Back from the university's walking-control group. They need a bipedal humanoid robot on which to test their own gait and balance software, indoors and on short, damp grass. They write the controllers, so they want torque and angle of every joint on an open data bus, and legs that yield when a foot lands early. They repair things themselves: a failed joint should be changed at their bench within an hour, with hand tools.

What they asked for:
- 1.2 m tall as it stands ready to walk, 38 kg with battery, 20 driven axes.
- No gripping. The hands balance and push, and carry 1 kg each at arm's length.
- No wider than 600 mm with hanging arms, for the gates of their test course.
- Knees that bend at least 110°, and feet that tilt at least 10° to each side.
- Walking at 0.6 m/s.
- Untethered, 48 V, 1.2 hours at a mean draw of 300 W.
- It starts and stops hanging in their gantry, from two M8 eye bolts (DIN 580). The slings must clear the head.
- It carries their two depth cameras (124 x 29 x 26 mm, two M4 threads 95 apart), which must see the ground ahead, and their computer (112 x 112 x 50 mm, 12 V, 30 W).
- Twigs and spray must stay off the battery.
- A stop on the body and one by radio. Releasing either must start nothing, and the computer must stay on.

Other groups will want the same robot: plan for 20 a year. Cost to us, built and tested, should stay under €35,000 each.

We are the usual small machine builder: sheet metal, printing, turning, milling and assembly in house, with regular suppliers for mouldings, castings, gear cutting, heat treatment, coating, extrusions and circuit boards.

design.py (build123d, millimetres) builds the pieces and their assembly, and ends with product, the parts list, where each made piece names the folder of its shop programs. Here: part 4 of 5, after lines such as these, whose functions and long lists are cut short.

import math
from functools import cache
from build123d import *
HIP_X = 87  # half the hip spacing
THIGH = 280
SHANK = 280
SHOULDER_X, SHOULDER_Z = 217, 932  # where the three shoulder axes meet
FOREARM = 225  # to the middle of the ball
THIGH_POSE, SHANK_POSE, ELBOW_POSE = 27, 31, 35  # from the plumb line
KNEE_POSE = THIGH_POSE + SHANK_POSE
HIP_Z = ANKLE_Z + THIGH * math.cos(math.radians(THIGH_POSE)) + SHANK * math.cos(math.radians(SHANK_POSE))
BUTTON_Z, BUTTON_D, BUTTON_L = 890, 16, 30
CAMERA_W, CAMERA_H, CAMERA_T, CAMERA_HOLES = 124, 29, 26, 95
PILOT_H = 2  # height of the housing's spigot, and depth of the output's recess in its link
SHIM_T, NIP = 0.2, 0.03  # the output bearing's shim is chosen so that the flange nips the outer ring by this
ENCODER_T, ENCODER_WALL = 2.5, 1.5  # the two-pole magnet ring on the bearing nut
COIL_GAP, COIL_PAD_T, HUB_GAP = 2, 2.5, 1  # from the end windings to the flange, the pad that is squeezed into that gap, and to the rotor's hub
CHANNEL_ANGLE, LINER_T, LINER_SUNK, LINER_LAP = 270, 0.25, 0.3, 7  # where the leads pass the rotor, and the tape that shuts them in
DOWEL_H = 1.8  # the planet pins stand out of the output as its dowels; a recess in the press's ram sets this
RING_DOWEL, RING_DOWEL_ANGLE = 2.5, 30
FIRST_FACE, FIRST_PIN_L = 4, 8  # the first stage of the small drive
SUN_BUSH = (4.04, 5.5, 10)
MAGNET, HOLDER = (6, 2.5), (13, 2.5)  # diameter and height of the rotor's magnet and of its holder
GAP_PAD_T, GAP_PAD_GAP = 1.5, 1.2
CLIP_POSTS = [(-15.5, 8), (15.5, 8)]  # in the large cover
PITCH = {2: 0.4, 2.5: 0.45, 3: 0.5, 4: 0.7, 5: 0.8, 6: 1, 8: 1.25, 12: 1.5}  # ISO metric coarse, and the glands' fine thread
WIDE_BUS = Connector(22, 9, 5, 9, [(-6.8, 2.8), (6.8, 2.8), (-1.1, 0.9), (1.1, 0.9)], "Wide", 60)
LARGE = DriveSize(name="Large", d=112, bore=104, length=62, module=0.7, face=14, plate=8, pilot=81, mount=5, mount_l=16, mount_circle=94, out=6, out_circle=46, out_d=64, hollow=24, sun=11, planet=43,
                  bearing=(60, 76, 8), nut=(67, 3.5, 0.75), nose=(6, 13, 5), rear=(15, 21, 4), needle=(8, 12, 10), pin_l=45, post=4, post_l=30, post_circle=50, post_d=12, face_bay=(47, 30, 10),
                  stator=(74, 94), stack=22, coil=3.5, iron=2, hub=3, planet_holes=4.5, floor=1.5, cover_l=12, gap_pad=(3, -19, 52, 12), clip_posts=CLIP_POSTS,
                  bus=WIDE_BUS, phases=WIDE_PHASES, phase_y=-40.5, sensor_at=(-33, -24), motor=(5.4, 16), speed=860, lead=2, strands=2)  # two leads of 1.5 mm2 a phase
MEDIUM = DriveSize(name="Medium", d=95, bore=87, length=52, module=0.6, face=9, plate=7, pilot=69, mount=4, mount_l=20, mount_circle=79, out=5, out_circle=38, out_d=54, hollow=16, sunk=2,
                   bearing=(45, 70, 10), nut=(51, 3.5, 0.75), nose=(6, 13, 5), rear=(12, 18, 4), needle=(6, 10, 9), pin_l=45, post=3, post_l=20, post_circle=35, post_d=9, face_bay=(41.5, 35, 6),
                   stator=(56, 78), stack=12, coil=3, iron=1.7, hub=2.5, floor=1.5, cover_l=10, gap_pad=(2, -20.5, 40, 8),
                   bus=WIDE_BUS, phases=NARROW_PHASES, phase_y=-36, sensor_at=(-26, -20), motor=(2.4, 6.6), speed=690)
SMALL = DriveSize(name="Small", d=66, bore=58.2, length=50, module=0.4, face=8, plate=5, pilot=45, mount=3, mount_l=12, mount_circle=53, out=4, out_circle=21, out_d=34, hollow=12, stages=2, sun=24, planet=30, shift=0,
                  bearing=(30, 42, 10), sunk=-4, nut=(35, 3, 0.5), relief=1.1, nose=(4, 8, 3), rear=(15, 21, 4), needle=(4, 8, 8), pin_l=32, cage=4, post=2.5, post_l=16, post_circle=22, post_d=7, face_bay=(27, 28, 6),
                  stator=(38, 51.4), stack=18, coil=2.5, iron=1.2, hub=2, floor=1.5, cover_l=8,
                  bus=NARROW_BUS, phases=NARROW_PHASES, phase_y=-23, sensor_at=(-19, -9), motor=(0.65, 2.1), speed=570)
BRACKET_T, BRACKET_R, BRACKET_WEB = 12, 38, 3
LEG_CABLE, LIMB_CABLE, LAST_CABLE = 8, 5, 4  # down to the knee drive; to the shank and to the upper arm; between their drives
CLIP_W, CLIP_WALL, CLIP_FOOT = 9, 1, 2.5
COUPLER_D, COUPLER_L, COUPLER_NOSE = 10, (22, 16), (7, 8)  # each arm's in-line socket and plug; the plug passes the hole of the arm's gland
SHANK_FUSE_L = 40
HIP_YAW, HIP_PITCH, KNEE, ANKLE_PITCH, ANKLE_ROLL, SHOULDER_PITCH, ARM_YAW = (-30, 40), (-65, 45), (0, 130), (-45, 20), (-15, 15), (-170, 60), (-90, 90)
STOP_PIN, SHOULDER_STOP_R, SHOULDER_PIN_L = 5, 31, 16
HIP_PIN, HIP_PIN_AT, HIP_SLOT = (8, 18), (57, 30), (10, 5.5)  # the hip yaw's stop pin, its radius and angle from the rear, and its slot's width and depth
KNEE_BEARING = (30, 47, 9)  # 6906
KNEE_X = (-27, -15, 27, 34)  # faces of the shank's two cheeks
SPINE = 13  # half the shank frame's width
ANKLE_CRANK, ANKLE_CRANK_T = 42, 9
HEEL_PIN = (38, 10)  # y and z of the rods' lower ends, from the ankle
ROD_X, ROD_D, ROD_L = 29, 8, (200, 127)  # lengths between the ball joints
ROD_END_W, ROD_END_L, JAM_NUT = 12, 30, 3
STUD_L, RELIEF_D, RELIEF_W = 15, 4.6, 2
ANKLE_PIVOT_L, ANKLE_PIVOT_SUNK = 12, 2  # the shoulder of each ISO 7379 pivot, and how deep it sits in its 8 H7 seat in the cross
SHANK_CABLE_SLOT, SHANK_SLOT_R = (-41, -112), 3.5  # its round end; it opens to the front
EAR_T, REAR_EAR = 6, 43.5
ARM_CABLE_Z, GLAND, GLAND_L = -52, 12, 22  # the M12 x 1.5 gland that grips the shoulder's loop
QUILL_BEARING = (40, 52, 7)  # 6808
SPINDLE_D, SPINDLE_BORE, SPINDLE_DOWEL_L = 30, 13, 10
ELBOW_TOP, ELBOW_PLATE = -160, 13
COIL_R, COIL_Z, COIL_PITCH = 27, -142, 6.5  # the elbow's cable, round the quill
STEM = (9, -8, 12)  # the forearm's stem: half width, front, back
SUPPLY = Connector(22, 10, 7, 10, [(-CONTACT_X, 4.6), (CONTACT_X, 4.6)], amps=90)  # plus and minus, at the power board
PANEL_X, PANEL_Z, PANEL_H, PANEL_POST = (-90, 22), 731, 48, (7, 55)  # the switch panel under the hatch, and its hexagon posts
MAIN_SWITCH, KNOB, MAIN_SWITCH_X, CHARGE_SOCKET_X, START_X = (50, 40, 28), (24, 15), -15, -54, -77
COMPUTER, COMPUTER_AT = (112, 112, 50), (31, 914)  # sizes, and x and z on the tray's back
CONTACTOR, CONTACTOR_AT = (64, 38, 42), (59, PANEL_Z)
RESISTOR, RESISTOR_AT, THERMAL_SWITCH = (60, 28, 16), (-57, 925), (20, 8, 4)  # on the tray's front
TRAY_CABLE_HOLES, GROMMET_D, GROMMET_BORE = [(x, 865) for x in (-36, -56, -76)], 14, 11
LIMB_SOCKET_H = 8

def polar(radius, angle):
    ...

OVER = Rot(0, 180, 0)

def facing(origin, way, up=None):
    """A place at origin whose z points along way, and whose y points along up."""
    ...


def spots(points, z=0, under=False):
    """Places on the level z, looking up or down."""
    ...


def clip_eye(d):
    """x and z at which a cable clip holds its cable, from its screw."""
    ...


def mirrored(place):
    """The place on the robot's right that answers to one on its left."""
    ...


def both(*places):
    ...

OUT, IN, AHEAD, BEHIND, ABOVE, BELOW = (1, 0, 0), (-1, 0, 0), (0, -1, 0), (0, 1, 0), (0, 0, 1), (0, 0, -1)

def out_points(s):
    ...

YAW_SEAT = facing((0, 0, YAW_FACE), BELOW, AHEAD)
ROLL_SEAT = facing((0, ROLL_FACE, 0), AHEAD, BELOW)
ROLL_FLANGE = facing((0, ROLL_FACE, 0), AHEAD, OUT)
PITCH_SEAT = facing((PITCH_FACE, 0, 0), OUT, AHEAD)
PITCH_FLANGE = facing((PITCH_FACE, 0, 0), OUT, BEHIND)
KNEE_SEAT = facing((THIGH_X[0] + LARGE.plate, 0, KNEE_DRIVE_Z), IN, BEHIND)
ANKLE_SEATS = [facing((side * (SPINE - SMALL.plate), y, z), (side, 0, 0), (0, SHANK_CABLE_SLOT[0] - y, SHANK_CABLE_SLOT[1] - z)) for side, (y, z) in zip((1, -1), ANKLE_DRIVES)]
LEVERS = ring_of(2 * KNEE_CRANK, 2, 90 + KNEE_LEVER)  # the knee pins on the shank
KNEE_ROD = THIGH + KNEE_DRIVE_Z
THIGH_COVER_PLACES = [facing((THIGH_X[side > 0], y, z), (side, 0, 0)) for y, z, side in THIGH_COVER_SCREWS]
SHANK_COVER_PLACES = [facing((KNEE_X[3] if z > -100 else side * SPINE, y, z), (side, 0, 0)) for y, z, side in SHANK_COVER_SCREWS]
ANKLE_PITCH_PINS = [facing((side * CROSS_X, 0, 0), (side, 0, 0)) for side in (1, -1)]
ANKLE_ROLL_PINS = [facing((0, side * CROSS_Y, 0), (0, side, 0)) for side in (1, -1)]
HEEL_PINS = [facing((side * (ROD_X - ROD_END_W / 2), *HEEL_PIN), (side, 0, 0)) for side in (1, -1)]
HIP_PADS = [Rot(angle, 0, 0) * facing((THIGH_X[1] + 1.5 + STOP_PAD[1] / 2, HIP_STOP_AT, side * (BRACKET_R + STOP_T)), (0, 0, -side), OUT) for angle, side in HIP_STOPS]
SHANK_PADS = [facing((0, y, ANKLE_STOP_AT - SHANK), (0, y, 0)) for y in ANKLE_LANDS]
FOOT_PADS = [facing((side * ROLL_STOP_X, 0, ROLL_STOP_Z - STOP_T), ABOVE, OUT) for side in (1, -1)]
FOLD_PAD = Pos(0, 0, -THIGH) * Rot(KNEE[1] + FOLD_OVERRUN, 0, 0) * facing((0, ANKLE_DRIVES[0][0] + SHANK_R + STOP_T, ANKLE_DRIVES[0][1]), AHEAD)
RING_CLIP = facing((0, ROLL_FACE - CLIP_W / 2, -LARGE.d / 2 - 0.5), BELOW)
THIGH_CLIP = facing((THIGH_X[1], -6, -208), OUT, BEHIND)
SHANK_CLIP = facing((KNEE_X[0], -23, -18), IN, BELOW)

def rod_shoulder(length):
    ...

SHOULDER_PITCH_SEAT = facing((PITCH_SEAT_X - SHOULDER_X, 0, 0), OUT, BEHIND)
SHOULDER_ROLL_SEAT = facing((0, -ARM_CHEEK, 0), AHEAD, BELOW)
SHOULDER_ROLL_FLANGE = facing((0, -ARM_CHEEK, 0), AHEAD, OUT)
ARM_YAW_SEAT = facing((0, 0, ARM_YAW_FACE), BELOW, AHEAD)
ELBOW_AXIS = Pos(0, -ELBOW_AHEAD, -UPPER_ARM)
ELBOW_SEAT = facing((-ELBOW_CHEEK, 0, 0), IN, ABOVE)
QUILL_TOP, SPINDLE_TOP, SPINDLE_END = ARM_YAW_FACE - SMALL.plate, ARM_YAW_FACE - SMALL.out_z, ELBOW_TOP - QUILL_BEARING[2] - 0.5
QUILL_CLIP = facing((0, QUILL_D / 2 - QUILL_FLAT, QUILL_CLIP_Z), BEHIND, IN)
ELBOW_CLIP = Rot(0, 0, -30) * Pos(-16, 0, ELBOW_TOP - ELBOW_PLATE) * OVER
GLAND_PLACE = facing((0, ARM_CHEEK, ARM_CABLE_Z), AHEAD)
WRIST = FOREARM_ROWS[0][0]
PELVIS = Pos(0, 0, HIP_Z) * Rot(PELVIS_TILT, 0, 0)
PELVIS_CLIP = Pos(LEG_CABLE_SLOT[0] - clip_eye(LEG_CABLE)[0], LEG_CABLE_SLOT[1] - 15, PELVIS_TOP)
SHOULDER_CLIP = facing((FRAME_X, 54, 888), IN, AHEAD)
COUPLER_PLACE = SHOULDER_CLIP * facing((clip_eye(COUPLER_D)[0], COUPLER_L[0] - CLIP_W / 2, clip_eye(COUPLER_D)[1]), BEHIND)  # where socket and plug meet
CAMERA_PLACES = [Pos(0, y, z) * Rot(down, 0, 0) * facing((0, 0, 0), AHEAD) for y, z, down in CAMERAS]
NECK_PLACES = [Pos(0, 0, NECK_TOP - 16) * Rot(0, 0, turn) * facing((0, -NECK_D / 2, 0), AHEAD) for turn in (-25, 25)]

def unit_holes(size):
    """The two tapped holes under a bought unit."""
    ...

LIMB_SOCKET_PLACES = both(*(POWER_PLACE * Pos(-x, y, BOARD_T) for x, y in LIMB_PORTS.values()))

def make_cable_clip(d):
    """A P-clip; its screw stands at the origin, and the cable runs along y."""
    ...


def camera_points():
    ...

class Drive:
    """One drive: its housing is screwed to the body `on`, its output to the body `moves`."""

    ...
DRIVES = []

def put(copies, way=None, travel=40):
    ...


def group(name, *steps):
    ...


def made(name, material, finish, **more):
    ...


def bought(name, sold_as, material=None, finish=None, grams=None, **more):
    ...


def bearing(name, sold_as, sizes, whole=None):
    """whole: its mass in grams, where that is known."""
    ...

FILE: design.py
def drive_pieces(s, motor_grams, kind, moment, bearing_grams=None):
    n, sized = s.name, lambda sizes: " x ".join(f"{v:g}" for v in sizes)
    motor = f"frameless outer-rotor torque motor {s.stator[1]:g} x {s.stack}, 48 V, {s.motor[0]:g} N m, peak {s.motor[1]:g} N m, with thermistor"
    dowel = lambda name, d, length: bought(f"{n} {name}", f"hardened dowel pin {d} m6 x {length}, ISO 8734", "hardened steel", "ground steel", round(d**2 * length / 162, 1))
    fine = lambda start, end, male: [thread_of(s.thread, (0, 0, start), (0, 0, end), male) | {"pitch": s.nut[2]}]
    bus, phases = f"2 power and 2 signal poles, {s.bus.amps} A", f"3 poles, {s.phases.amps} A"
    pieces = (made(f"{n} housing", "aluminium 6061-T6", "black anodised aluminium") | made(f"{n} cover", "aluminium 6061-T6", "grey anodised aluminium")
              | made(f"{n} ring gear", "alloy steel 42CrMo4", "steel") | made(f"{n} sun gear", "case-hardening steel 16MnCr5", "steel") | made(f"{n} planet gear", "case-hardening steel 16MnCr5", "steel")
              | made(f"{n} carrier", "aluminium 7075-T6", "aluminium", threads=fine(s.carrier_z, s.wall_z + 0.5 - s.relief, True))
              | made(f"{n} bearing nut", "aluminium 7075-T6", "anodised aluminium", threads=fine(0, s.nut[1], False))
              | made(f"{n} carrier plate", "aluminium 7075-T6", "aluminium") | made(f"{n} rotor hub", "aluminium 7075-T6", "aluminium") | made(f"{n} thrust plate", "spring steel", "steel")
              | made("Magnet holder", "aluminium 6061-T6", "aluminium") | made(f"{n} driver board", "FR4", "green")
              | made(f"{n} gasket", FOAM, "black rubber") | made(f"{s.bus.name} socket seal", FOAM, "black rubber")
              | bought(f"{n} stator", motor, "laminated silicon steel", "steel", motor_grams[0]) | bought(f"{n} winding", motor, "copper", "copper", motor_grams[1])
              | bought(f"{n} rotor", motor, "steel ring with neodymium magnets", "nickel", motor_grams[2])
              | bearing(f"{n} output bearing", f"{kind} {sized(s.bearing)}, sealed, tilting moment {moment} N m", s.bearing, bearing_grams)
              | bought(f"{n} bearing shim", f"shim ring {s.bearing[1] - 3} x {s.bearing[1]} x {SHIM_T}", "spring steel", "steel", round(s.bearing[1] / 150, 1))
              | bearing(f"{n} nose bearing", f"shielded ball bearing {sized(s.nose)}", s.nose) | bearing(f"{n} rear bearing", f"sealed ball bearing {sized(s.rear)}", s.rear)
              | bought(f"{n} needle bearing", f"drawn cup needle bearing HK{s.needle[0]:02}{s.needle[2]:02}, {sized(s.needle)}", "bearing steel", "bright steel", s.needle[0] / 2)
              | dowel("planet pin", s.needle[0], s.pin_l) | dowel("ring dowel", RING_DOWEL, s.dowel_l)
              | bought(f"{n} encoder magnet", f"encoder magnet {sized(MAGNET)}, diametrally magnetised, N35SH", "neodymium", "nickel", 0.5)
              | bought(f"{n} encoder ring", f"bonded neodymium ring magnet {sized((s.nut[0], s.nut[0] + 2 * ENCODER_WALL, ENCODER_T))}, diametrally magnetised", "neodymium", "black plastic", round(s.nut[0] / 14, 1))
              | bought("Hall sensor", "linear Hall sensor DRV5055A4, TO-92S, 3.3 V", "epoxy", "black plastic", 0.1)
              | bought(f"{n} winding pad", f"insulating thermal pad {COIL_PAD_T} thick, 5 W/m K, cut from sheet", "silicone", "blue rubber", round((s.stator[1] ** 2 - s.stator[0] ** 2) / 220, 1))
              | bought(f"{n} lead liner", f"self-adhesive aramid insulating tape {LINER_T} thick, class H", "aramid paper", "white plastic", 0.2)
              | bought(f"{n} bus socket", f"keyed and sealed board socket, {bus}, {s.length + s.board_z:.0f} high", "PA6", "black plastic", s.bus.amps / 15)
              | bought(f"{n} bus plug", f"keyed and sealed angled plug with latch, {bus}", "PA6", "black plastic", s.bus.amps / 10)
              | bought(f"{n} phase socket", f"keyed low board socket, {phases}", "PA6", "yellow plastic", s.phases.amps / 25)
              | bought(f"{n} phase plug", f"keyed low angled plug, {phases}", "PA6", "yellow plastic", s.phases.amps / 25)
              | bought(f"{n} sensor socket", "keyed low board socket, 8 poles, 1 A", "PA6", "white plastic", 0.1)
              | bought(f"{n} sensor plug", "keyed low angled plug, 8 poles, 1 A", "PA6", "white plastic", 0.2)
              | bought(f"{n} carrier screw", f"ISO4762 M{s.post}x{s.post_l}") | bought(f"{n} cover screw", f"ISO4762 M2x{s.cover_l}")
              | bought(f"{n} mounting screw", f"ISO4762 M{s.mount}x{s.mount_l}"))
    if s.gap_pad:
        pieces |= bought(f"{n} gap pad", f"self-adhesive insulating thermal pad {sized((*s.gap_pad[2:], GAP_PAD_T))}, 3 W/m K", "silicone", "blue rubber", round(s.gap_pad[2] * s.gap_pad[3] / 250, 1))
    if s.stages == 2:
        pieces |= (made(f"{n} first planet", "case-hardening steel 16MnCr5", "steel") | made(f"{n} second sun", "case-hardening steel 16MnCr5", "steel")
                   | made(f"{n} first carrier", "alloy steel 42CrMo4", "steel") | made(f"{n} end shield", "alloy steel 42CrMo4", "steel") | dowel("first pin", s.needle[0], FIRST_PIN_L)
                   | bought(f"{n} sun bush", f"composite bush {sized((s.nose[0], *SUN_BUSH[1:]))}", COMPOSITE, "tin-plated steel", 0.8))
    return pieces


# ================================================================ the pose: where each link of the left side stands
HIP = PELVIS * Pos(HIP_X, 0, 0)
THIGH_PLACE = Pos(HIP_X, 0, HIP_Z) * Rot(-THIGH_POSE, 0, 0)
SHANK_PLACE = THIGH_PLACE * Pos(0, 0, -THIGH) * Rot(KNEE_POSE, 0, 0)
ANKLE = SHANK_PLACE * Pos(0, 0, -SHANK) * Rot(-SHANK_POSE, 0, 0)
SHOULDER = Pos(SHOULDER_X, 0, SHOULDER_Z)
ELBOW = SHOULDER * ELBOW_AXIS * Rot(-ELBOW_POSE, 0, 0)
HAND = ELBOW * Pos(0, (STEM[1] + STEM[2]) / 2, -FOREARM)
SIDES = ("left", "right")


def point(place, x=0, y=0, z=0):
    return (place * Pos(x, y, z)).position


def way(place, direction):
    return point(place, *direction) - place.position


KNEE_CRANK_PLACE = facing((THIGH_PLACE * KNEE_SEAT).position, IN, way(SHANK_PLACE, (0, *LEVERS[0])))
KNEE_PINS = [facing(point(SHANK_PLACE, KNEE_X[0], *lever) + way(THIGH_PLACE, (0, 0, rise)), IN, way(THIGH_PLACE, ABOVE)) for lever in LEVERS for rise in (0, KNEE_ROD)]
KNEE_RODS = ("knee rod", "rear knee rod")
STOP_PADS = [link * pad for link, pads in ((THIGH_PLACE, [*HIP_PADS, FOLD_PAD]), (SHANK_PLACE, SHANK_PADS), (ANKLE, FOOT_PADS)) for pad in pads]


def ankle_linkage(seat_place, heel_pin, length):
    """The crank's place, and the rod's (about its middle, z along it), for the foot as it stands."""
    drive, low = SHANK_PLACE * seat_place, point(ANKLE * heel_pin, z=ROD_END_W / 2)
    hub = Vector(low.X, drive.position.Y, drive.position.Z)
    span = (low - hub).length
    swing = math.degrees(math.acos((span**2 + ANKLE_CRANK**2 - length**2) / (2 * span * ANKLE_CRANK)))
    arm = (low - hub).normalized().rotate(Axis.X, swing)
    high = hub + arm * ANKLE_CRANK
    return facing(drive.position, tuple(drive.z_axis.direction), arm), Plane((low + high) / 2, x_dir=OUT, z_dir=high - low).location


ANKLE_CRANKS, ANKLE_RODS = zip(*map(ankle_linkage, ANKLE_SEATS, HEEL_PINS, ROD_L))
ROD_ENDS = [rod * end * Pos(0, 0, length / 2) for rod, length in zip(ANKLE_RODS, ROD_L) for end in (Rot(), Rot(180, 0, 0))]
BALL_SEATS = [place for crank, pin in zip(ANKLE_CRANKS, HEEL_PINS) for place in (crank * Pos(0, ANKLE_CRANK, SMALL.out_z - PILOT_H + ANKLE_CRANK_T), ANKLE * pin)]
ANKLE_PINS = [ANKLE * pin for pin in ANKLE_PITCH_PINS + ANKLE_ROLL_PINS]

# size, axis, the body of the housing and of the output, and the places of both
DRIVE_TABLE = [
    (MEDIUM, "hip yaw", "torso", "hip", HIP * YAW_SEAT, HIP * YAW_SEAT),
    (LARGE, "hip roll", "hip", "hip bracket", HIP * ROLL_SEAT, HIP * ROLL_FLANGE),
    (LARGE, "hip pitch", "thigh", "hip bracket", THIGH_PLACE * PITCH_SEAT, HIP * PITCH_FLANGE),
    (LARGE, "knee", "thigh", "knee crank", THIGH_PLACE * KNEE_SEAT, KNEE_CRANK_PLACE),
    (SMALL, "upper ankle", "shank", "upper ankle crank", SHANK_PLACE * ANKLE_SEATS[0], ANKLE_CRANKS[0]),
    (SMALL, "lower ankle", "shank", "lower ankle crank", SHANK_PLACE * ANKLE_SEATS[1], ANKLE_CRANKS[1]),
    (MEDIUM, "shoulder pitch", "torso", "shoulder", SHOULDER * SHOULDER_PITCH_SEAT, SHOULDER * SHOULDER_PITCH_SEAT),
    (SMALL, "shoulder roll", "upper arm", "shoulder", SHOULDER * SHOULDER_ROLL_SEAT, SHOULDER * SHOULDER_ROLL_FLANGE),
    (SMALL, "arm yaw", "upper arm", "elbow link", SHOULDER * ARM_YAW_SEAT, SHOULDER * ARM_YAW_SEAT),
    (SMALL, "elbow", "elbow link", "forearm", SHOULDER * ELBOW_AXIS * ELBOW_SEAT, ELBOW * ELBOW_SEAT),
]
# the screws at each output: their piece, and the level of their heads over the output's face
OUTPUT_SCREWS = {
    "Large output screw": (("hip roll", "hip pitch", "knee"), BRACKET_T - PILOT_H - LARGE.out),
    "Medium output screw": (("hip yaw", "shoulder pitch"), BRACKET_T - PILOT_H - MEDIUM.out),
    "Crank screw": (("upper ankle", "lower ankle"), ANKLE_CRANK_T - PILOT_H),
    "Fork screw": (("shoulder roll", "elbow"), EAR_T),
    "Arm yaw screw": (("arm yaw",), SPINDLE_TOP - ELBOW_TOP + ELBOW_PLATE),
}

COVER_CLIPS = [Pos(x, y, -LARGE.length) * Rot(0, 0, 180 * (x < 0)) * OVER for x, y in CLIP_POSTS]
# the cable clips: the diameter that each holds, and the place of its screw
LEG_CLIPS = {
    "roll in": (LEG_CABLE, HIP * ROLL_SEAT * COVER_CLIPS[0]), "roll out": (LEG_CABLE, HIP * RING_CLIP),
    "pitch in": (LEG_CABLE, THIGH_PLACE * PITCH_SEAT * COVER_CLIPS[1]), "pitch out": (LEG_CABLE, THIGH_PLACE * PITCH_SEAT * COVER_CLIPS[0]),
    "knee in": (LEG_CABLE, THIGH_PLACE * KNEE_SEAT * COVER_CLIPS[1]), "knee out": (COUPLER_D, THIGH_PLACE * KNEE_SEAT * COVER_CLIPS[0]),
    "thigh": (LIMB_CABLE, THIGH_PLACE * THIGH_CLIP), "shank": (LIMB_CABLE, SHANK_PLACE * SHANK_CLIP),
}
CLIPS = LEG_CLIPS | {"pelvis": (LEG_CABLE, PELVIS * PELVIS_CLIP), "shoulder": (COUPLER_D, SHOULDER_CLIP), "quill": (LAST_CABLE, SHOULDER * QUILL_CLIP), "elbow": (LAST_CABLE, SHOULDER * ELBOW_CLIP)}
HIP_CLIPS = ("roll out", "roll in", "pelvis")  # these wait until the leg hangs
CLIP_PIECES = {LEG_CABLE: "Wide cable clip", LIMB_CABLE: "Narrow cable clip", LAST_CABLE: "Arm cable clip", COUPLER_D: "Socket clip"}
SHANK_FUSE_PLACE = CLIPS["knee out"][1] * facing((clip_eye(COUPLER_D)[0], 2, clip_eye(COUPLER_D)[1]), BEHIND) * Pos(0, 0, -SHANK_FUSE_L / 2)


class Side:
    """Names, points and directions of the left limbs, carried over to one side."""

    def __init__(self, name):
        self.name, self.index, self.title = name, SIDES.index(name), name.title()
        self.sign = 1 - 2 * self.index
        self.drive = {axis: Drive(size, f"{name} {axis}", self.body(on), self.body(moves), *(both(place)[self.index] for place in places)) for size, axis, on, moves, *places in DRIVE_TABLE}

    def body(self, link):
        return link if link == "torso" else f"{self.name} {link}"

    def at(self, vector):
        x, y, z = vector
        return Vector(self.sign * x, y, z)

    def about(self, axis):
        """An axis about which the same angle makes the mirrored move."""
        return self.at(axis) * self.sign

    def own(self, piece):
        return f"{self.title} {piece}-1"

    def one(self, piece):
        return f"{piece}-{self.index + 1}"

    def each(self, piece, count):
        return numbered(piece, count, self.index * count)

    def output_screws(self, axis):
        piece, axes = next((piece, axes) for piece, (axes, _) in OUTPUT_SCREWS.items() if axis in axes)
        return numbered(piece, 6, 6 * (self.index * len(axes) + axes.index(axis)))

    def put(self, copies, direction=None, travel=40):
        return put([copies] if isinstance(copies, str) else copies, direction and self.at(direction), travel)

    def thread(self, copy, *moves):
        """A step by several straight moves, listed from the piece's place outward."""
        return {"put": [copy], "path": [self.at(move) for move in moves]}

    def mount(self, axis, *moves):
        """The steps that screw a drive into its frame."""
        drive = self.drive[axis]
        back = self.at(-drive.axis)
        return [self.thread(f"@{drive.name} drive", *([back * (drive.size.out_z + DOWEL_H + 0.1), *moves] if moves else [back * 70])),
                put(drive.each("mounting screw", 6), drive.axis, 20)]

    def plug(self, axis, sideways=None):
        drive = self.drive[axis]
        return self.thread(drive.one("bus plug"), self.at(-drive.axis) * (drive.size.bus.nose + 0.3), *([sideways] if sideways else []))

    def clip(self, where):
        """A cable clip and its screw."""
        d = CLIPS[where][0]
        alike = [name for name in CLIPS if CLIPS[name][0] == d]
        return self.each(CLIP_PIECES[d], len(alike))[alike.index(where)], self.each("Clip screw", len(CLIPS))[list(CLIPS).index(where)]

    def fasten(self, where):
        return [self.put(copy, way(CLIPS[where][1], ABOVE), 12) for copy in self.clip(where)]

    def bolt(self, axis):
        return put(self.output_screws(axis), self.drive[axis].axis, 65 if axis == "arm yaw" else 20)


def numbered(piece, count, before=0):
    return [f"{piece}-{before + k + 1}" for k in range(count)]


LIMBS = [Side(name) for name in SIDES]


def output_screw_places(piece):
    axes, level = OUTPUT_SCREWS[piece]
    return [drive.flange * spot for side in LIMBS for drive in map(side.drive.get, axes) for spot in spots(out_points(drive.size), drive.size.out_z + level)]


def at_each(places, piece, z=0):
    return [place * Pos(0, 0, z) * piece for place in places]


def clips(d):
    left = [place for held, place in CLIPS.values() if held == d]
    return at_each([*left, *(mirrored(place) * Rot(0, 0, 180) for place in left)], make_cable_clip(d))


def pair(place, piece, turn=Rot()):
    """A piece on the left, and the same piece on the right, turned over if need be."""
    return [place * piece, mirrored(place) * turn * piece]


# ================================================================ what moves as one, how it is joined, and how it goes together
def limb_bodies(side):
    one, each, own, screws = side.one, side.each, side.own, side.output_screws
    balls, ends, nuts, bolts, pivots, bushes = (each(piece, 4) for piece in ("Rod end ball", "Rod end", "Jam nut", "Rod end screw", "Ankle pivot", "Ankle bush"))
    pads, clip = each("Stop pad", 7), side.clip
    pins = lambda end: [copy for piece in ("Knee pin", "Knee pin washer", "Knee pin screw") for copy in each(piece, 4)[end::2]]
    links = {
        "hip": [one("Hip yaw bracket"), one("Hip stop pin"), *screws("hip yaw"), *clip("roll in"), *clip("roll out")],
        "hip bracket": [one("Hip roll bracket"), *screws("hip roll"), *screws("hip pitch")],
        "thigh": [own("thigh frame"), own("thigh cover"), *each("Thigh cover screw", 3), *each("Knee bearing outer ring", 2), *pads[:3], one("Shank fuse"),
                  *clip("pitch in"), *clip("pitch out"), *clip("knee in"), *clip("knee out"), *clip("thigh")],
        "knee crank": [one("Knee crank"), *pins(1), *screws("knee")],
        **{rod: [each("Knee rod", 2)[k], *each("Knee bush", 4)[2 * k:2 * k + 2]] for k, rod in enumerate(KNEE_RODS)},
        "shank": [own("shank frame"), own("shank cover"), *each("Shank cover screw", 3), *pins(0), one("Knee shaft"), one("Knee shim"), one("Knee screw"), *each("Knee bearing inner ring", 2), *bushes[:2],
                  one("Knee pad"), *pads[3:5], *clip("shank")],
        "upper ankle crank": [each("Ankle crank", 2)[0], balls[0], bolts[0], *screws("upper ankle")],
        "lower ankle crank": [each("Ankle crank", 2)[1], balls[2], bolts[2], *screws("lower ankle")],
        "upper ankle rod": [one("Long ankle rod"), *ends[:2], *nuts[:2]],
        "lower ankle rod": [one("Short ankle rod"), *ends[2:], *nuts[2:]],
        "ankle cross": [one("Ankle cross"), *pivots],
        "foot": [one("Foot"), *each("Foot pad", 2), *pads[5:], *bushes[2:], *balls[1::2], *bolts[1::2]],
        "shoulder": [one("Shoulder fork"), one("Shoulder bush"), one("Shoulder stop pin"), *screws("shoulder pitch"), *screws("shoulder roll")],
        "upper arm": [one("Upper arm frame"), one("Front arm shell"), one("Rear arm shell"), one("Shoulder pivot"), one("Arm gland"), *each("Arm shell screw", 4),
                      one("Arm quill"), *each("Quill screw", 6), one("Quill bearing inner ring"), *clip("quill")],
        "elbow link": [own("elbow frame"), one("Elbow shell"), one("Elbow pivot"), one("Elbow nut"), *each("Elbow shell screw", 4), *screws("arm yaw"),
                       one("Arm spindle"), *each("Spindle dowel", 3), one("Quill bearing outer ring"), *clip("elbow")],
        "forearm": [own("forearm frame"), one("Forearm shell"), one("Ball hand"), one("Hand stud"), one("Elbow bush"), *screws("elbow")],
    }
    bodies = {side.body(link): copies for link, copies in links.items()}
    for drive in side.drive.values():
        bodies.get(drive.on, []).extend(drive.fixed())
        bodies[drive.moves].extend(drive.output())
        bodies.update(drive.bodies())
    return bodies


# Name, on, moves, place, axis, the range from the upright pose, the angle as drawn. The hip's pitch ends before the thigh meets the chest's apron or the yaw bracket.
# What one limb may meet of another, or an arm of the torso, depends on the other joints; the controller keeps those apart.
AXES = [
    ("hip yaw", "torso", "hip", HIP, ABOVE, HIP_YAW, 0),
    ("hip roll", "hip", "hip bracket", HIP, AHEAD, (-30, 40), 0),
    ("hip pitch", "hip bracket", "thigh", HIP, OUT, HIP_PITCH, -THIGH_POSE),
    ("knee", "thigh", "shank", SHANK_PLACE, OUT, KNEE, KNEE_POSE),
    ("ankle pitch", "shank", "ankle cross", ANKLE, OUT, ANKLE_PITCH, -SHANK_POSE),
    ("ankle roll", "ankle cross", "foot", ANKLE, AHEAD, ANKLE_ROLL, 0),
    ("shoulder pitch", "torso", "shoulder", SHOULDER, OUT, SHOULDER_PITCH, 0),
    ("shoulder roll", "shoulder", "upper arm", SHOULDER, AHEAD, (-10, 120), 0),
    ("arm yaw", "upper arm", "elbow link", SHOULDER * ARM_YAW_SEAT, ABOVE, ARM_YAW, 0),
    ("elbow", "elbow link", "forearm", ELBOW, OUT, (-130, 0), -ELBOW_POSE),
]
ANKLES = ("upper ankle", "lower ankle")


def limb_joints(side):
    def joint(name, on, moves, at, axis=OUT, kind="hinge", **more):
        return dict(name=side.body(name), type=kind, on=side.body(on), moves=side.body(moves), at=side.at(at), axis=side.about(axis), **more)

    return [*(joint(name, on, moves, place.position, way(place, axis), range=[low - drawn, high - drawn]) for name, on, moves, place, axis, (low, high), drawn in AXES),
            joint("knee crank", "thigh", "knee crank", KNEE_CRANK_PLACE.position), *(joint(rod, "knee crank", rod, pin.position) for rod, pin in zip(KNEE_RODS, KNEE_PINS[1::2])),
            *(joint(f"{name} crank", "shank", f"{name} crank", crank.position) for name, crank in zip(ANKLES, ANKLE_CRANKS)),
            *(joint(f"{name} rod", f"{name} crank", f"{name} rod", end.position, kind="ball") for name, end in zip(ANKLES, ROD_ENDS[::2])),
            *(hinge for drive in side.drive.values() for hinge in drive.joints())]


def limb_loops(side):
    return [*(dict(between=[side.body(rod), side.body("shank")], at=side.at(pin.position), axis=OUT) for rod, pin in zip(KNEE_RODS, KNEE_PINS[::2])),
            *(dict(between=[side.body(f"{name} rod"), side.body("foot")], at=side.at(end.position), axis=OUT, type="ball") for name, end in zip(ANKLES, ROD_ENDS[1::2]))]


def limb_couples(side):
    joints = {joint["name"]: joint for joint in limb_joints(side)}
    couples = []
    for drive in side.drive.values():
        joint = joints[drive.moves if "crank" in drive.moves else drive.name]
        couples += drive.couples(joint["name"], round(joint["axis"].dot(drive.axis)) * (1 if joint["moves"] == drive.moves else -1))
    return couples


def limb_drives(side):
    def rating(joint, axis, gain=1, **more):
        drive = side.drive[axis]
        s = drive.size
        return dict(joint=side.body(joint), by=[drive.one("stator"), drive.one("rotor")], rated=round(gain * s.rated), peak=round(gain * s.peak), speed=s.speed, brake=False, **more)

    return [*(rating(axis, axis) for axis in side.drive if axis not in ANKLES),
            rating("ankle pitch", ANKLES[0], 2 * HEEL_PIN[0] / ANKLE_CRANK, **{"with": side.body("ankle roll")}),  # both ankle motors work together
            rating("ankle roll", ANKLES[1], 1.2, **{"with": side.body("ankle pitch")})]


def limb_joins(side):
    one, each, own = side.one, side.each, side.own
    pins, bushes = each("Knee pin", 4), each("Ankle bush", 4)
    pressed = [*zip(pins, [own("shank frame"), one("Knee crank")] * 2), (one("Shoulder bush"), one("Shoulder fork")), (one("Elbow bush"), own("forearm frame")),
               *((bush, own("shank frame")) for bush in bushes[:2]), *((bush, one("Foot")) for bush in bushes[2:]), *((bush, each("Knee rod", 2)[k // 2]) for k, bush in enumerate(each("Knee bush", 4))),
               (one("Hip stop pin"), one("Hip yaw bracket")), (one("Shoulder stop pin"), one("Shoulder fork")), (one("Arm plug"), one("Arm socket")), *((dowel, own("elbow frame")) for dowel in each("Spindle dowel", 3))]
    padded = 3 * [own("thigh frame")] + 2 * [own("shank frame")] + 2 * [one("Foot")]
    glued = [*((ring, own("thigh frame")) for ring in each("Knee bearing outer ring", 2)), *((pad, one("Foot")) for pad in each("Foot pad", 2)),
             *zip(each("Stop pad", 7), padded), (one("Knee pad"), own("shank frame")), (one("Quill bearing outer ring"), own("elbow frame"))]
    return [*([a, b, "press"] for a, b in pressed), *([a, b, "glue"] for a, b in glued), [one("Arm socket"), side.clip("shoulder")[0], "clamp"], [one("Shank fuse"), side.clip("knee out")[0], "clamp"]]


def leg_steps(side):
    """Builds foot, shank, thigh and hip on the bench. The leg's harness comes finished and tested; it is laid in from outside, then clipped and covered."""
    one, each, own, put, name = side.one, side.each, side.own, side.put, side.name
    balls, ends, nuts, bolts, pivots, bushes = (each(piece, 4) for piece in ("Rod end ball", "Rod end", "Jam nut", "Rod end screw", "Ankle pivot", "Ankle bush"))
    down_shank, down_thigh, outward = way(SHANK_PLACE, BELOW), way(THIGH_PLACE, BELOW), [way(pin, ABOVE) for pin in ANKLE_PINS]
    knee_rings = list(zip(each("Knee bearing outer ring", 2), each("Knee bearing inner ring", 2)))
    rods = [group(f"{name} {axis} rod", put(one(rod)), *(step for k in (2 * n, 2 * n + 1) for step in (put(nuts[k], way(ROD_ENDS[k], ABOVE), 20), put([ends[k], balls[k]], way(ROD_ENDS[k], ABOVE), 20))))
            for n, (axis, rod) in enumerate(zip(ANKLES, ("Long ankle rod", "Short ankle rod")))]
    ankles = [step for axis, crank, across in zip(ANKLES, each("Ankle crank", 2), (OUT, IN)) for step in (*side.mount(axis), put(crank, across), side.bolt(axis))]
    pins, pads = each("Knee pin", 4), [put(pad, way(place, ABOVE), 10) for pad, place in zip(each("Stop pad", 7), STOP_PADS)]
    harness = [*map(side.plug, ("hip pitch", "knee", *ANKLES)), *(step for clip in LEG_CLIPS if clip not in (*HIP_CLIPS, "knee out") for step in side.fasten(clip)),
               put(f"@{name} fuse", OUT, 12), put(side.clip("knee out")[1], OUT, 12)]
    covers = lambda link, places, place: [put(own(f"{link} cover"), way(place, AHEAD), 60), *(put(screw, way(spot, ABOVE), 30) for screw, spot in zip(each(f"{link.title()} cover screw", 3), places))]
    return [*rods, group(f"{name} fuse", put(side.clip("knee out")[0]), put(one("Shank fuse"), way(SHANK_FUSE_PLACE, ABOVE))),
            group(f"{name} foot", put(one("Foot")), *(side.thread(bushes[k], outward[k] * -8, (0, 0, 30)) for k in (2, 3)), put(each("Foot pad", 2), BELOW), *pads[5:]),
            group(f"{name} shank", put(own("shank frame")), put(pins[::2], OUT, 70), put(one("Knee shim"), OUT, 60), put(one("Knee pad"), -down_shank, 10), *pads[3:5],
                  *(side.thread(bushes[k], outward[k] * -8, down_shank * 30) for k in (0, 1)), *ankles,
                  put(one("Ankle cross"), down_shank), put(pivots[0], OUT), put(pivots[1], IN), put(f"@{name} foot", BELOW, 60), put(pivots[2], BEHIND), put(pivots[3], AHEAD, 60),
                  put(f"@{name} upper ankle rod", OUT), put(bolts[:2], OUT), put(f"@{name} lower ankle rod", IN), put(bolts[2:], IN)),
            *(group(f"{name} {rod}", put(each("Knee rod", 2)[k]), put(each("Knee bush", 4)[2 * k:2 * k + 2], OUT)) for k, rod in enumerate(KNEE_RODS)),
            group(f"{name} knee crank", put(one("Knee crank")), put(pins[1::2], OUT)),
            group(f"{name} leg", put(own("thigh frame")), *pads[:3], put(knee_rings[0], OUT), put(knee_rings[1], IN), *side.mount("hip pitch"), *side.mount("knee"),
                  put(f"@{name} knee crank", IN), side.bolt("knee"), put(f"@{name} shank", down_shank, 80), put(one("Knee shaft"), OUT, 60), put(one("Knee screw"), IN),
                  *(put(f"@{name} {rod}", IN) for rod in KNEE_RODS), put(each("Knee pin washer", 4), IN), put(each("Knee pin screw", 4), IN),
                  *harness, *covers("thigh", THIGH_COVER_PLACES, THIGH_PLACE), *covers("shank", SHANK_COVER_PLACES, SHANK_PLACE)),
            group(f"{name} hip", put(one("Hip yaw bracket")), put(one("Hip stop pin"), way(HIP, ABOVE)), *side.mount("hip roll"), put(one("Hip roll bracket"), way(HIP, AHEAD)), side.bolt("hip roll"))]


def arm_steps(side):
    one, each, own, put, name = side.one, side.each, side.own, side.put, side.name
    along, shell_screws, sleeve_screws = way(ELBOW, BELOW), each("Arm shell screw", 4), each("Elbow shell screw", 4)
    return [group(f"{name} forearm", put(own("forearm frame")), put(one("Elbow bush"), OUT), put(one("Hand stud"), along), put(one("Forearm shell"), along, 190), put(one("Ball hand"), along)),
            group(f"{name} elbow link", put(own("elbow frame")), put(each("Spindle dowel", 3), ABOVE), put([one("Quill bearing outer ring"), one("Quill bearing inner ring")], ABOVE),
                  put(one("Elbow shell"), ABOVE, 120), put(sleeve_screws[:2], OUT), put(sleeve_screws[2:], IN)),
            group(f"{name} fork", put(one("Shoulder fork")), put(one("Shoulder bush"), BEHIND), put(one("Shoulder stop pin"), IN)),
            group(f"{name} mount", put(one("Shoulder mount")), *side.mount("shoulder pitch"), side.plug("shoulder pitch")),
            group(f"{name} arm", put(one("Upper arm frame")), *side.mount("arm yaw", (80, 0, 0)), *side.mount("shoulder roll", (0, 0, 80)), side.thread(one("Arm gland"), (0, -9, 0), (50, 0, 0)),
                  side.plug("arm yaw"), side.plug("shoulder roll"), put(one("Arm spindle"), BELOW), put(one("Arm quill"), BELOW, 60), put(each("Quill screw", 6), BELOW), *side.fasten("quill"),
                  put(f"@{name} elbow link", BELOW, 60), side.bolt("arm yaw"), *side.fasten("elbow"), *side.mount("elbow", (0, 0, -80)), side.plug("elbow", (0, 60, 0)),
                  side.thread(f"@{name} forearm", (-2, 0, 0), along * 80), side.bolt("elbow"), put(one("Elbow pivot"), OUT), side.thread(one("Elbow nut"), (-6.2, 0, 0), (0, 60, 0)),
                  put(one("Front arm shell"), AHEAD, 50), put(shell_screws[:2], AHEAD), put(one("Rear arm shell"), BEHIND, 50), put(shell_screws[2:], BEHIND))]


def hang_leg(side):
    """The harness's upper end is laid into the pelvis plate's slot, plugged and clipped."""
    return [side.put(f"@{side.name} hip", way(HIP, BELOW)), side.bolt("hip yaw"), side.thread(f"@{side.name} leg", (-4, 0, 0), way(HIP, AHEAD) * 130), side.bolt("hip pitch"),
            *map(side.plug, ("hip roll", "hip yaw")), *(step for clip in HIP_CLIPS for step in side.fasten(clip))]


def hang_arm(side):
    return [side.put(f"@{side.name} fork", OUT), side.bolt("shoulder pitch"), side.thread(f"@{side.name} arm", (0, 1.9, 0), (90, 0, 0)), side.bolt("shoulder roll"), side.put(side.one("Shoulder pivot"), BEHIND)]

def torso_steps():
    up, down = way(PELVIS, ABOVE), way(PELVIS, BELOW)
    cameras = [step for k, place in enumerate(CAMERA_PLACES) for step in (put([f"Camera-{k + 1}", f"Camera window-{k + 1}"], way(place, ABOVE)), put([*numbered("Camera screw", 2, 2 * k), f"Camera plug-{k + 1}"], way(place, BELOW), 20))]
    unit_screws, post_screws, magnets = numbered("Unit screw", 8), numbered("Post screw", 8), numbered("Hatch magnet", 8)
    bench = [group("power board", put(["Power board-1"]), put([*numbered("Limb socket", 4), "Supply socket-1"], BEHIND)),
             group("panel", put(["Switch panel-1"]), put(["Start button-1", "Charge socket-1"], BEHIND), put(["Start button nut-1"], AHEAD), put(["Charge socket nut-1"], AHEAD),
                   put(["Main switch-1", "Main switch knob-1"], AHEAD), put(unit_screws[6:], BEHIND)),
             group("tray", put(["Tray-1"]), put(numbered("Standoff", 8), AHEAD), put(numbered("Tray grommet", 3), BEHIND), *(side.put(side.each("Clinch nut", 2), IN, 20) for side in LIMBS),
                   put(["Brake resistor-1"], AHEAD), put(unit_screws[4:6], BEHIND), put(["@power board"], BEHIND), put(["Motion board-1", "Computer-1", "Contactor-1"], BEHIND),
                   put(numbered("Board screw", 8), BEHIND), put(unit_screws[:4], AHEAD), put(["Feed fuse-1", "Terminal boot-1"], BEHIND),
                   put(numbered("Panel post", 4), BEHIND), put(post_screws[:4], AHEAD), put(["@panel"], BEHIND), put(post_screws[4:], BEHIND)),
             *(group(f"{side.name} arm socket", side.put(side.clip("shoulder")[0]), side.put(side.one("Arm socket"), AHEAD)) for side in LIMBS),
             *(group(f"{side.name} side", side.put(side.one("Side plate")), side.put(f"@{side.name} arm socket", IN), side.put(side.clip("shoulder")[1], IN),
                     side.put(side.one("Lifting socket"), ABOVE), side.put(side.each("Lifting screw", 2), ABOVE)) for side in LIMBS),
             group("hatch", put(["Hatch-1"]), put(magnets[4:], AHEAD)),
             group("deck", put(["Top plate-1"]), put(["Neck-1"], ABOVE), put(numbered("Neck screw", 4), ABOVE, 100)),
             group("baffle", put(["Baffle-1"]), put(numbered("Baffle nut", 4), BEHIND)),
             group("chest", put(["Chest cover-1"]), *cameras, put(["@baffle"], BEHIND, 110), put(numbered("Chest screw", 4), AHEAD)),
             group("back", put(["Back cover-1"]), put(numbered("Fan insert", 8), AHEAD), *(put([f"Fan frame-{k}", f"Fan rotor-{k}"], AHEAD) for k in (1, 2)), put(numbered("Fan screw", 8), AHEAD),
                   put(["Stop button-1", *magnets[:4]], BEHIND), put(["Stop button nut-1"], AHEAD)),
             group("face", put(["Face shell-1"]), put(numbered("Eye board insert", 4), BEHIND), put(["Ear insert-1"], OUT), put(["Ear insert-2"], IN), put(["Visor-1"], AHEAD), put(numbered("Eye", 2), AHEAD),
                   put(["Eye board-1"], BEHIND, 90), put(numbered("Eye board screw", 4), BEHIND))]
    frame = [put(["Pelvis plate-1"]), *(step for side in LIMBS for step in side.mount("hip yaw")),
             put(["Inertial sensor-1", "Radio receiver-1"], up), put(numbered("Sensor screw", 4), up),
             *(step for side in LIMBS for step in (side.put(f"@{side.name} side", OUT), put(side.each("Pelvis screw", 3), down))),
             *(step for side in LIMBS for step in hang_leg(side)), put(["@tray"], BEHIND, 130), put(["@deck"], ABOVE),
             *(step for side in LIMBS for step in (side.put(side.each("Tray screw", 2), OUT), side.put(side.each("Top plate screw", 2), OUT), side.put(f"@{side.name} mount", OUT), side.put(side.each("Mount screw", 4), OUT)))]
    close = [put(["Skull-1"], ABOVE, 80), *(put([f"Head screw-{k + 1}"], way(place, ABOVE)) for k, place in enumerate(NECK_PLACES)),
             put(["@face"], AHEAD, 70), put(["Ear screw-1"], OUT), put(["Ear screw-2"], IN), put([*numbered("Limb plug", 4), "Supply plug-1"], BEHIND), put(numbered("Arm plug", 2), AHEAD, 12),
             put(["Battery-1"], AHEAD, 100), put(numbered("Battery screw", 4), AHEAD), put(["Battery plug-1", *numbered("Battery contact", 2)], ABOVE, 12), put(["Charge plug-1"], ABOVE, 12),
             put(["@chest"], AHEAD, 130), put(["@back"], BEHIND, 130),
             *(side.put(side.each("Torso cover screw", 4)[::2], OUT) for side in LIMBS), put(numbered("Torso cover screw", 8)[1::2], ABOVE), put(["@hatch"], BEHIND)]
    return bench, frame, close


def assembly_order():
    bench, frame, close = torso_steps()
    gather = lambda steps: [step for side in LIMBS for step in steps(side)]
    return [*(step for drive in DRIVES for step in drive.build()), *gather(leg_steps), *gather(arm_steps), *bench, *frame, *gather(hang_arm), *close]


def torso_joins():
    magnets = numbered("Hatch magnet", 8)
    pressed = [*((nut, "Tray-1") for nut in numbered("Standoff", 8) + numbered("Clinch nut", 4) + numbered("Tray grommet", 3)), *((nut, "Baffle-1") for nut in numbered("Baffle nut", 4)),
               *((insert, "Back cover-1") for insert in numbered("Fan insert", 8)),
               *((insert, "Face shell-1") for insert in numbered("Eye board insert", 4) + numbered("Ear insert", 2)),
               *zip(numbered("Limb plug", 4), numbered("Limb socket", 4)), *zip(numbered("Camera plug", 2), numbered("Camera", 2)), ("Supply plug-1", "Supply socket-1"),
               ("Battery plug-1", "Battery-1"), ("Charge plug-1", "Battery-1"), ("Feed fuse-1", "Contactor-1"), ("Terminal boot-1", "Contactor-1")]
    glued = [*((pane, "Face shell-1") for pane in ("Visor-1", "Eye-1", "Eye-2")), *zip(magnets, 4 * ["Back cover-1"] + 4 * ["Hatch-1"])]
    return [*([a, b, "press"] for a, b in pressed), *([a, b, "glue"] for a, b in glued), *([a, b, "magnet"] for a, b in zip(magnets[4:], magnets)),
            *([socket, "Power board-1", "solder"] for socket in [*numbered("Limb socket", 4), "Supply socket-1"])]


SILVER, BRIGHT = "#c3c6cb paint", "anodised aluminium"
FOAM, HARD_RUBBER = "foam", "rubber NBR"  # closed-cell EPDM; 90 Shore A
COMPOSITE = "mild steel strip with sintered bronze and PTFE lining"


def thread_of(size, start, end, male=False):
    return {"male": male, "d": size, "pitch": PITCH.get(size, 1), "from": start, "to": end}


def tapped_under(points, z, size, depth):
    return [thread_of(size, (x, y, z), (x, y, z + depth)) for x, y in points]


def all_pieces():
    pieces = (drive_pieces(LARGE, (300, 150, 200), "slim crossed roller bearing", 290) | drive_pieces(MEDIUM, (150, 90, 95), "slim crossed roller bearing", 319)
              | drive_pieces(SMALL, (84, 38, 64), "double-row angular contact ball bearing 3806, 6.8 kN at rest,", 75, 30))
    handed = lambda *names: [f"{side.title} {name}" for name in names for side in LIMBS]
    for material, finish, names in [
        ("aluminium 7075-T6", BRIGHT, ["Hip yaw bracket", "Hip roll bracket", "Knee crank", "Knee rod", "Ankle crank", "Long ankle rod", "Short ankle rod", "Foot", "Arm spindle", "Pelvis plate", "Lifting socket", *handed("thigh frame", "shank frame")]),
        ("aluminium 6061-T6", BRIGHT, ["Shoulder fork", "Upper arm frame", "Shoulder mount", "Side plate", "Top plate", "Neck", *handed("elbow frame", "forearm frame")]),
        ("PA12", SILVER, ["Chest cover", "Back cover", "Hatch", "Skull", "Face shell", "Front arm shell", "Rear arm shell", "Elbow shell", "Forearm shell", *handed("thigh cover", "shank cover")]),
        ("alloy steel 42CrMo4", "blackened steel", ["Knee shaft", "Knee pin", "Ankle cross"]),
        ("aluminium 7075-T6", "black anodised aluminium", ["Arm quill"]),
        ("aluminium 5052-H32", "aluminium", ["Tray", "Switch panel"]),
        ("aluminium 5052-H32", "black anodised aluminium", ["Baffle"]),
        ("acrylic", "black plastic", ["Visor"]),
        ("acrylic", "white plastic", ["Eye"]),
        ("rubber EPDM", "black rubber", ["Foot pad"]),
        (HARD_RUBBER, "black rubber", ["Stop pad", "Knee pad"]),
        ("FR4", "green", ["Power board", "Motion board", "Eye board"]),
    ]:
        for name in names:
            pieces |= made(name, material, finish)
    for rod, length in (("Long ankle rod", ROD_L[0]), ("Short ankle rod", ROD_L[1])):
        pieces[rod]["threads"] = [thread_of(6, *((0, 0, side * (rod_shoulder(length) + z)) for z in (STUD_L, RELIEF_W)), male=True) for side in (1, -1)]
    for sold_as, names in {
        "ISO4762 M6x16": ["Large output screw"], "ISO4762 M5x14": ["Medium output screw"], "ISO4762 M6x20": ["Rod end screw"], "ISO4762 M6x14": ["Knee screw"],
        "ISO4762 M5x16": ["Pelvis screw", "Top plate screw", "Lifting screw"], "ISO4762 M5x12": ["Mount screw"], "ISO7380 M4x14": ["Crank screw"], "ISO4762 M4x60": ["Arm yaw screw"],
        "ISO7380 M4x12": ["Fork screw", "Tray screw", "Neck screw", "Chest screw"], "ISO7380 M4x10": ["Battery screw"], "ISO7380 M4x8": ["Unit screw", "Post screw", "Camera screw"],
        "ISO7380 M3x8": ["Thigh cover screw", "Shank cover screw", "Torso cover screw", "Sensor screw", "Head screw", "Ear screw"], "ISO7380 M3x14": ["Fan screw"], "ISO7380 M3x16": ["Quill screw"], "GLAND M12": ["Arm gland"],
        "ISO7380 M3x6": ["Arm shell screw", "Elbow shell screw", "Board screw", "Eye board screw", "Clip screw"], "INSERT M3x5": ["Fan insert", "Eye board insert", "Ear insert"],
        "ISO4035 M6": ["Jam nut", "Elbow nut"], "ISO7380 M5x10": ["Knee pin screw"], "MAGNET 6x3": ["Hatch magnet"], "CLINCH M4": ["Clinch nut", "Baffle nut"], "STANDOFF M3x8": ["Standoff"], "ROD M8x30": ["Hand stud"],
    }.items():
        for name in names:
            pieces |= bought(name, sold_as)
    for name, length, head, grams in (("Ankle pivot", ANKLE_PIVOT_L, "ISO 7379", 12), ("Elbow pivot", 10, "low head", 8), ("Shoulder pivot", 12, "low head", 9)):
        pieces |= bought(name, f"shoulder screw 8 x {length}, M6, {head}, 12.9, thread lock", "alloy steel 12.9", "blackened steel", grams, threads=[thread_of(6, (0, 0, -2.6), (0, 0, -11), male=True)])
    for name in ("Ankle bush", "Elbow bush", "Shoulder bush"):
        pieces |= bought(name, "flanged composite bush 8 x 10 x 7.5, flange 15", COMPOSITE, "tin-plated steel", 2.3)
    for d, name in CLIP_PIECES.items():
        pieces |= bought(name, f"nylon P-clip {d} mm, M3", "PA6", "black plastic", d / 8)
    for name, d, length in (("Hip stop pin", *HIP_PIN), ("Shoulder stop pin", STOP_PIN, SHOULDER_PIN_L), ("Spindle dowel", SMALL.needle[0], SPINDLE_DOWEL_L)):
        pieces |= bought(name, f"hardened dowel pin {d} m6 x {length}, ISO 8734", "hardened steel", "ground steel", round(d**2 * length / 162, 1))
    pieces |= bought("Tray grommet", f"push-in cable bush {GROMMET_D}, bore {GROMMET_BORE}", "PA6", "black plastic", 0.4)
    rod_end, camera, fan, button = "female rod end M6, high misalignment 20 deg, 6.8 kN", "stereo depth camera, USB 3, 5 V 3 W", "axial fan 50 x 50 x 10, 12 V 1 W, 18 m3/h", "emergency stop push button 16 mm, red mushroom head 30 mm, latching, 1 NC, 3 A"
    plug, switch = "keyed anti-spark plug, 2 poles, 90 A", "rotary battery isolator switch 60 V 100 A, with shrouded terminals"
    return (pieces | bearing("Knee bearing", "sealed ball bearing 6906, 30 x 47 x 9, 5 kN at rest", KNEE_BEARING) | bearing("Quill bearing", "sealed ball bearing 6808, 40 x 52 x 7, 3.4 kN at rest", QUILL_BEARING, 33)
            | bought("Knee bush", "flanged composite bush 12 x 14 x 9, flange 20, 24 kN at rest", COMPOSITE, "tin-plated steel", 4)
            | bought("Knee pin washer", "large washer M5, 5.3 x 15 x 1.2, ISO 7093", "stainless steel", "stainless steel", 1.5)
            | bought("Limb socket", f"keyed board socket, 2 power and 2 signal poles, {WIDE_BUS.amps} A, {LIMB_SOCKET_H} high", "PA6", "black plastic", 4)
            | bought("Limb plug", f"keyed angled plug, 2 power and 2 signal poles, {WIDE_BUS.amps} A", "PA6", "black plastic", 6)
            | bought("Supply socket", f"keyed board socket, 2 poles, pole 1 plus, {SUPPLY.amps} A", "PA6", "yellow plastic", 6)
            | bought("Supply plug", f"keyed plug, 2 poles, pole 1 plus, {SUPPLY.amps} A", "PA6", "yellow plastic", 8)
            | bought("Arm socket", f"keyed in-line socket {COUPLER_D} mm, 2 power and 2 signal poles, 15 A", "PA6", "black plastic", 3)
            | bought("Arm plug", f"keyed in-line plug {COUPLER_D} mm with latch, 2 power and 2 signal poles, 15 A", "PA6", "black plastic", 3)
            | bought("Camera plug", "angled USB Type-C plug, moulded on its lead", "PVC", "black plastic", 2)
            | bought("Charge plug", "keyed angled plug, 2 poles, 15 A", "PA6", "yellow plastic", 1)
            | bought("Charge socket", "keyed panel socket 16 mm, 2 shrouded poles, 60 V 7 A", "zinc alloy", "nickel", 12, threads=[thread_of(BUTTON_D, (0, 0, 0), (0, 0, -8), male=True)])
            | bought("Charge socket nut", "panel nut M16 x 1", "brass", "nickel", 3, threads=tapped_under([(0, 0)], 0, BUTTON_D, 3))
            | bought("Main switch", switch, "PBT", "black plastic", 100, threads=tapped_under(unit_holes(MAIN_SWITCH), 0, 4, 8)) | bought("Main switch knob", switch, "PBT", "red plastic", 5)
            | bought("Feed fuse", "insulated stud-mount fuse holder with mini blade fuse 3 A 58 V", "PA6", "red plastic", 10)
            | bought("Shank fuse", "in-line fuse holder 16 A with ceramic fuse 5 x 20, T 12.5 A, 125 V DC", "PA6", "black plastic", 6)
            | bought("Terminal boot", "insulating boot for a stud terminal", "PVC", "red plastic", 3)
            | bought("Brake resistor", "aluminium-housed braking resistor 4.7 ohm, 500 J a pulse, with a thermal switch that opens at 90 C", "aluminium", "anodised aluminium", 58, threads=tapped_under(unit_holes(RESISTOR), 0, 4, 8))
            | bought("Knee shim", "shim ring 30 x 34 x 1.5", "spring steel", "steel", 1.6)
            | bought("Rod end", rod_end, "zinc steel", "zinc steel", 18, threads=tapped_under([(0, 0)], -ROD_END_L, 6, 13)) | bought("Rod end ball", rod_end, "bearing steel", "chrome", 8)
            | bought("Ball hand", "solid rubber ball 60 with M8 insert", "rubber", "black rubber", 125, threads=[thread_of(8, (0, 0, FOREARM + WRIST), (0, 0, FOREARM + WRIST - 16))])
            | bought("Camera", camera, "aluminium", "aluminium", 110, threads=tapped_under(camera_points(), -CAMERA_T, 4, 7)) | bought("Camera window", camera, "glass", "black plastic", 6)
            | bought("Fan frame", fan, "pbt, glass-filled", "black plastic", 14) | bought("Fan rotor", fan, "pbt, glass-filled", "dark grey plastic", 9)
            | bought("Stop button", button, "PBT", "red plastic", 20, threads=[thread_of(BUTTON_D, (0, 0, 0), (0, 0, -18), male=True)])
            | bought("Start button", "momentary push button 16 mm, 1 NO, 60 V", "stainless steel", "stainless steel", 18, threads=[thread_of(BUTTON_D, (0, 0, 0), (0, 0, -18), male=True)])
            | bought("Start button nut", "panel nut M16 x 1", "brass", "nickel", 3, threads=tapped_under([(0, 0)], 0, BUTTON_D, 3))
            | bought("Panel post", f"hexagon standoff M4 x {PANEL_POST[1]}, female at both ends", "aluminium", "aluminium", 6, threads=[*tapped_under([(0, 0)], 0, 4, 10), *tapped_under([(0, 0)], PANEL_POST[1], 4, -10)])
            | bought("Stop button nut", "panel nut M16 x 1", "brass", "nickel", 3, threads=tapped_under([(0, 0)], 0, BUTTON_D, 3))
            | bought("Battery", "lithium-ion battery pack 48 V 10 Ah, 480 Wh, in a hard case, with protection board, thermistor, 80 A fuse and a fused charge port", "lithium cells", "dark grey plastic", 3200)
            | bought("Battery plug", plug, "PA6", "yellow plastic", 4) | bought("Battery contact", plug, "brass", "brass", 3)
            | bought("Computer", "embedded computer with heat sink, 12 V 30 W", "aluminium", "black anodised aluminium", 600, threads=tapped_under(unit_holes(COMPUTER), 0, 4, 8))
            | bought("Contactor", "main contactor 60 V 100 A, coil 48 V 4 W", "PBT", "black plastic", 150, threads=tapped_under(unit_holes(CONTACTOR), 0, 4, 8))
            | bought("Inertial sensor", "inertial measurement unit, 5 V", "aluminium", "orange paint", 45)
            | bought("Radio receiver", "radio remote receiver with stop channel, 5 V", "ABS", "black plastic", 20))


def stride(lead):
    """One step of the walk; lead is +1 for the left leg, -1 for the right. The arms swing against the legs."""
    moves = {}
    for side in LIMBS:
        ahead = lead * side.sign > 0
        angles = {"hip pitch": -26, "knee": 22, "ankle pitch": 4, "hip roll": 3, "hip yaw": 6, "ankle roll": -3, "shoulder pitch": 24, "elbow": 14} if ahead else {"shoulder pitch": -28, "elbow": -22}
        moves |= {side.body(name): angles.get(name, 0) for name, *_ in AXES}
    return {"move": moves, "seconds": 0.9}


def show():
    rest = {side.body(name): 0 for side in LIMBS for name, *_ in AXES}
    wave = lambda turn: {"move": rest | {"right shoulder pitch": -70, "right shoulder roll": 70, "right elbow": -55, "right arm yaw": turn, "left shoulder roll": 15}, "seconds": 0.8}
    return [{"light": True, "seconds": 0.3}, stride(1), stride(-1), stride(1), stride(-1), wave(-50), wave(45), {"move": rest, "seconds": 0.9}]


# ================================================================ cables
def cable(d, finish, *runs):
    """Each run is a body, a place, and points (x, y, z) or (x, y, z, direction) measured from that place."""
    stops = [(body, point(place, *p[:3]), p[3:] and way(place, p[3])) for body, place, *points in runs for p in points]
    at = [stop[1] for stop in stops]
    smooth = lambda k: (at[k + 1] - at[k]).normalized() + (at[k] - at[k - 1]).normalized()
    return {"d": d, "finish": finish, "through": [[body, spot, (heading or smooth(k)).normalized()] for k, (body, spot, heading) in enumerate(stops)]}


def on_side(side, left):
    """A cable of the left limbs, on either side."""
    return left | {"through": [[body.replace("left", side.name), side.at(spot), side.at(heading)] for body, spot, heading in left["through"]]}


def at_plug(body, place, c, u, v, sense, shift=0):
    """The run at which a cable leaves (1) or enters (-1) the face (u, v) of a plug."""
    return body, place, (u * c.width / 2 + shift, v * c.depth / 2, c.grip / 2, (sense * u, sense * v, 0))


def in_clip(body, where, sense):
    """The run through a cable clip, along (1) or against (-1) its y."""
    d, place = CLIPS[where]
    x, z = clip_eye(d)
    return body, place, *((x, end * sense * CLIP_W / 2, z, (0, sense, 0)) for end in (-1, 1))


def limb_cables():
    """One cable from drive to drive: a silicone 48 V pair (4 mm2 down to the shank's fuse, else 1 mm2) and a twisted CAN pair. Clips or a gland hold both ends of each loop."""
    left, world = LIMBS[0], Pos()
    hip, thigh, shank, arm, elbow = map(left.body, ("hip", "thigh", "shank", "upper arm", "elbow link"))

    def plug(axis, sense, u, v, shift=0):
        drive = left.drive[axis]
        return at_plug(drive.on, drive.seat * Pos(0, drive.size.socket_y, -drive.size.length) * OVER, drive.size.bus, -u, v, sense, -shift)

    to_leg, to_arm = (place * Pos(0, 0, LIMB_SOCKET_H) for place in LIMB_SOCKET_PLACES[:2])
    slot, lane = SHANK_CABLE_SLOT, CLIP_POSTS[1][0] - clip_eye(LEG_CABLE)[0]
    coil = lambda *angles: [(*polar(COIL_R, angle), COIL_Z - COIL_PITCH * angle / 360, (*polar(2 * math.pi * COIL_R, angle + 90), -COIL_PITCH)) for angle in range(*angles, 60)]
    runs = [
        (LEG_CABLE, at_plug("torso", to_leg, WIDE_BUS, -1, 0, 1), ("torso", world, (87, 44, 758), (101, 42, 728), (100, 24, 701)), ("torso", PELVIS, (94, 25, 159)), plug("hip yaw", -1, 0, -1, lane)),
        # The hip's loops lie over, behind and under the roll drive, out of the gap that closes between the two drives.
        (LEG_CABLE, plug("hip yaw", 1, 0, -1, -lane), ("torso", PELVIS, (59, 17, 160), (28, 43, 135)), in_clip("torso", "pelvis", 1), ("torso", PELVIS, (28, 144, 92), (56, 187, 95), (91, 191, 80), (106, 169, 44)),
         in_clip(hip, "roll in", -1), plug("hip roll", -1, 0, -1, -lane)),
        (LEG_CABLE, plug("hip roll", 1, 0, 1, lane), (hip, HIP, (-6, 153.5, -51, BELOW), (-6, 146, -69, (0, -1, -1)), (-7, 128, -76.5, AHEAD), (-8, 107.5, -69, (0, -6, 5))), in_clip(hip, "roll out", -1),
         (hip, HIP, (-11, 48, -71), (-30, 27, -78)), (thigh, THIGH_PLACE, (-49, 61, -35), (-61, 43, -20), (-55, 20, 1)), in_clip(thigh, "pitch in", 1), plug("hip pitch", -1, 0, -1, lane)),
        (LEG_CABLE, plug("hip pitch", 1, 0, -1, -lane), in_clip(thigh, "pitch out", 1), (thigh, THIGH_PLACE, (-60, 36, -28), (-52, 35, -65), (-20, -4, -79), (41, -18, -64), (64, -30, -85), (65, -24, -124)),
         in_clip(thigh, "knee in", 1), plug("knee", -1, 0, -1, lane)),
        (LEG_CABLE, plug("knee", 1, 0, -1, 1 - lane), (thigh, SHANK_FUSE_PLACE, (0, 0, 0, ABOVE))),
        (LIMB_CABLE, (thigh, SHANK_FUSE_PLACE, (0, 0, SHANK_FUSE_L, ABOVE)), (thigh, THIGH_PLACE, (66, -41, -182), (71, 8, -211), (44, 19, -215)), in_clip(thigh, "thigh", -1),
         (thigh, THIGH_PLACE, (21, -25, -218), (-3, -25, -222), (-28, -5, -226), (-44, 0, -244), (-39, -7, -273)), in_clip(shank, "shank", 1), (shank, SHANK_PLACE, (-51, -8, -58)), plug("upper ankle", -1, 0, -1)),
        (LAST_CABLE, plug("upper ankle", 1, 0, 1), (shank, SHANK_PLACE, (-39, -39, -110), (-SPINE, *slot, OUT), (SPINE, *slot, OUT), (39, -41, -115)), plug("lower ankle", -1, 0, 1)),
        (LIMB_CABLE, at_plug("torso", to_arm, WIDE_BUS, -1, 0, 1), ("torso", world, (94, 50, 826), (94, 65, 880), (93, 56, 917)), plug("shoulder pitch", -1, 0, 1, lane)),
        (LIMB_CABLE, plug("shoulder pitch", 1, 0, 1, -lane), ("torso", world, (96, 74, 930), (101, 84, 894)), ("torso", COUPLER_PLACE, (0, 0, -COUPLER_L[0], ABOVE))),
        (LIMB_CABLE, ("torso", COUPLER_PLACE, (0, 0, COUPLER_L[1], ABOVE)), ("torso", world, (107, 0, 867), (117, -6, 862), (139, -2, 860), (147.4, 0, 854.6, (1, 0, -1)), (162, 12, 833), (167, 38, 793)),
         (arm, SHOULDER, (-36, 73, -131), (-13, 86, -84), (-1, 74, -57)), (arm, SHOULDER * GLAND_PLACE, (0, 0, -8, ABOVE), (0, 0, GLAND_L, ABOVE)), plug("arm yaw", -1, 0, -1)),
        (LAST_CABLE, plug("arm yaw", 1, -1, 0), (arm, SHOULDER, (-28, -4, -52), (-28, 18, -29)), plug("shoulder roll", -1, 1, 0)),
        # Between its two clips the elbow's cable makes two loose turns. Over the arm yaw's range they close to a radius of 24 and open to 31.
        (LAST_CABLE, plug("shoulder roll", 1, -1, 0), (arm, SHOULDER, (29, 24, -32), (27, 28, -85), (27, 25, -112), (23, 23, -131)), in_clip(arm, "quill", 1), (arm, SHOULDER, *coil(150, 400)),
         (elbow, SHOULDER, *coil(480, 730), (17, 27, -157), (-1, 33, -171), (-10, 29, -175)), in_clip(elbow, "elbow", -1), (elbow, SHOULDER, (-23, -11, -183), (12, -18, -208), (23, -12, -228)), plug("elbow", -1, 0, 1)),
    ]
    return [on_side(side, cable(d, "black rubber", *run)) for side in LIMBS for d, *run in runs]
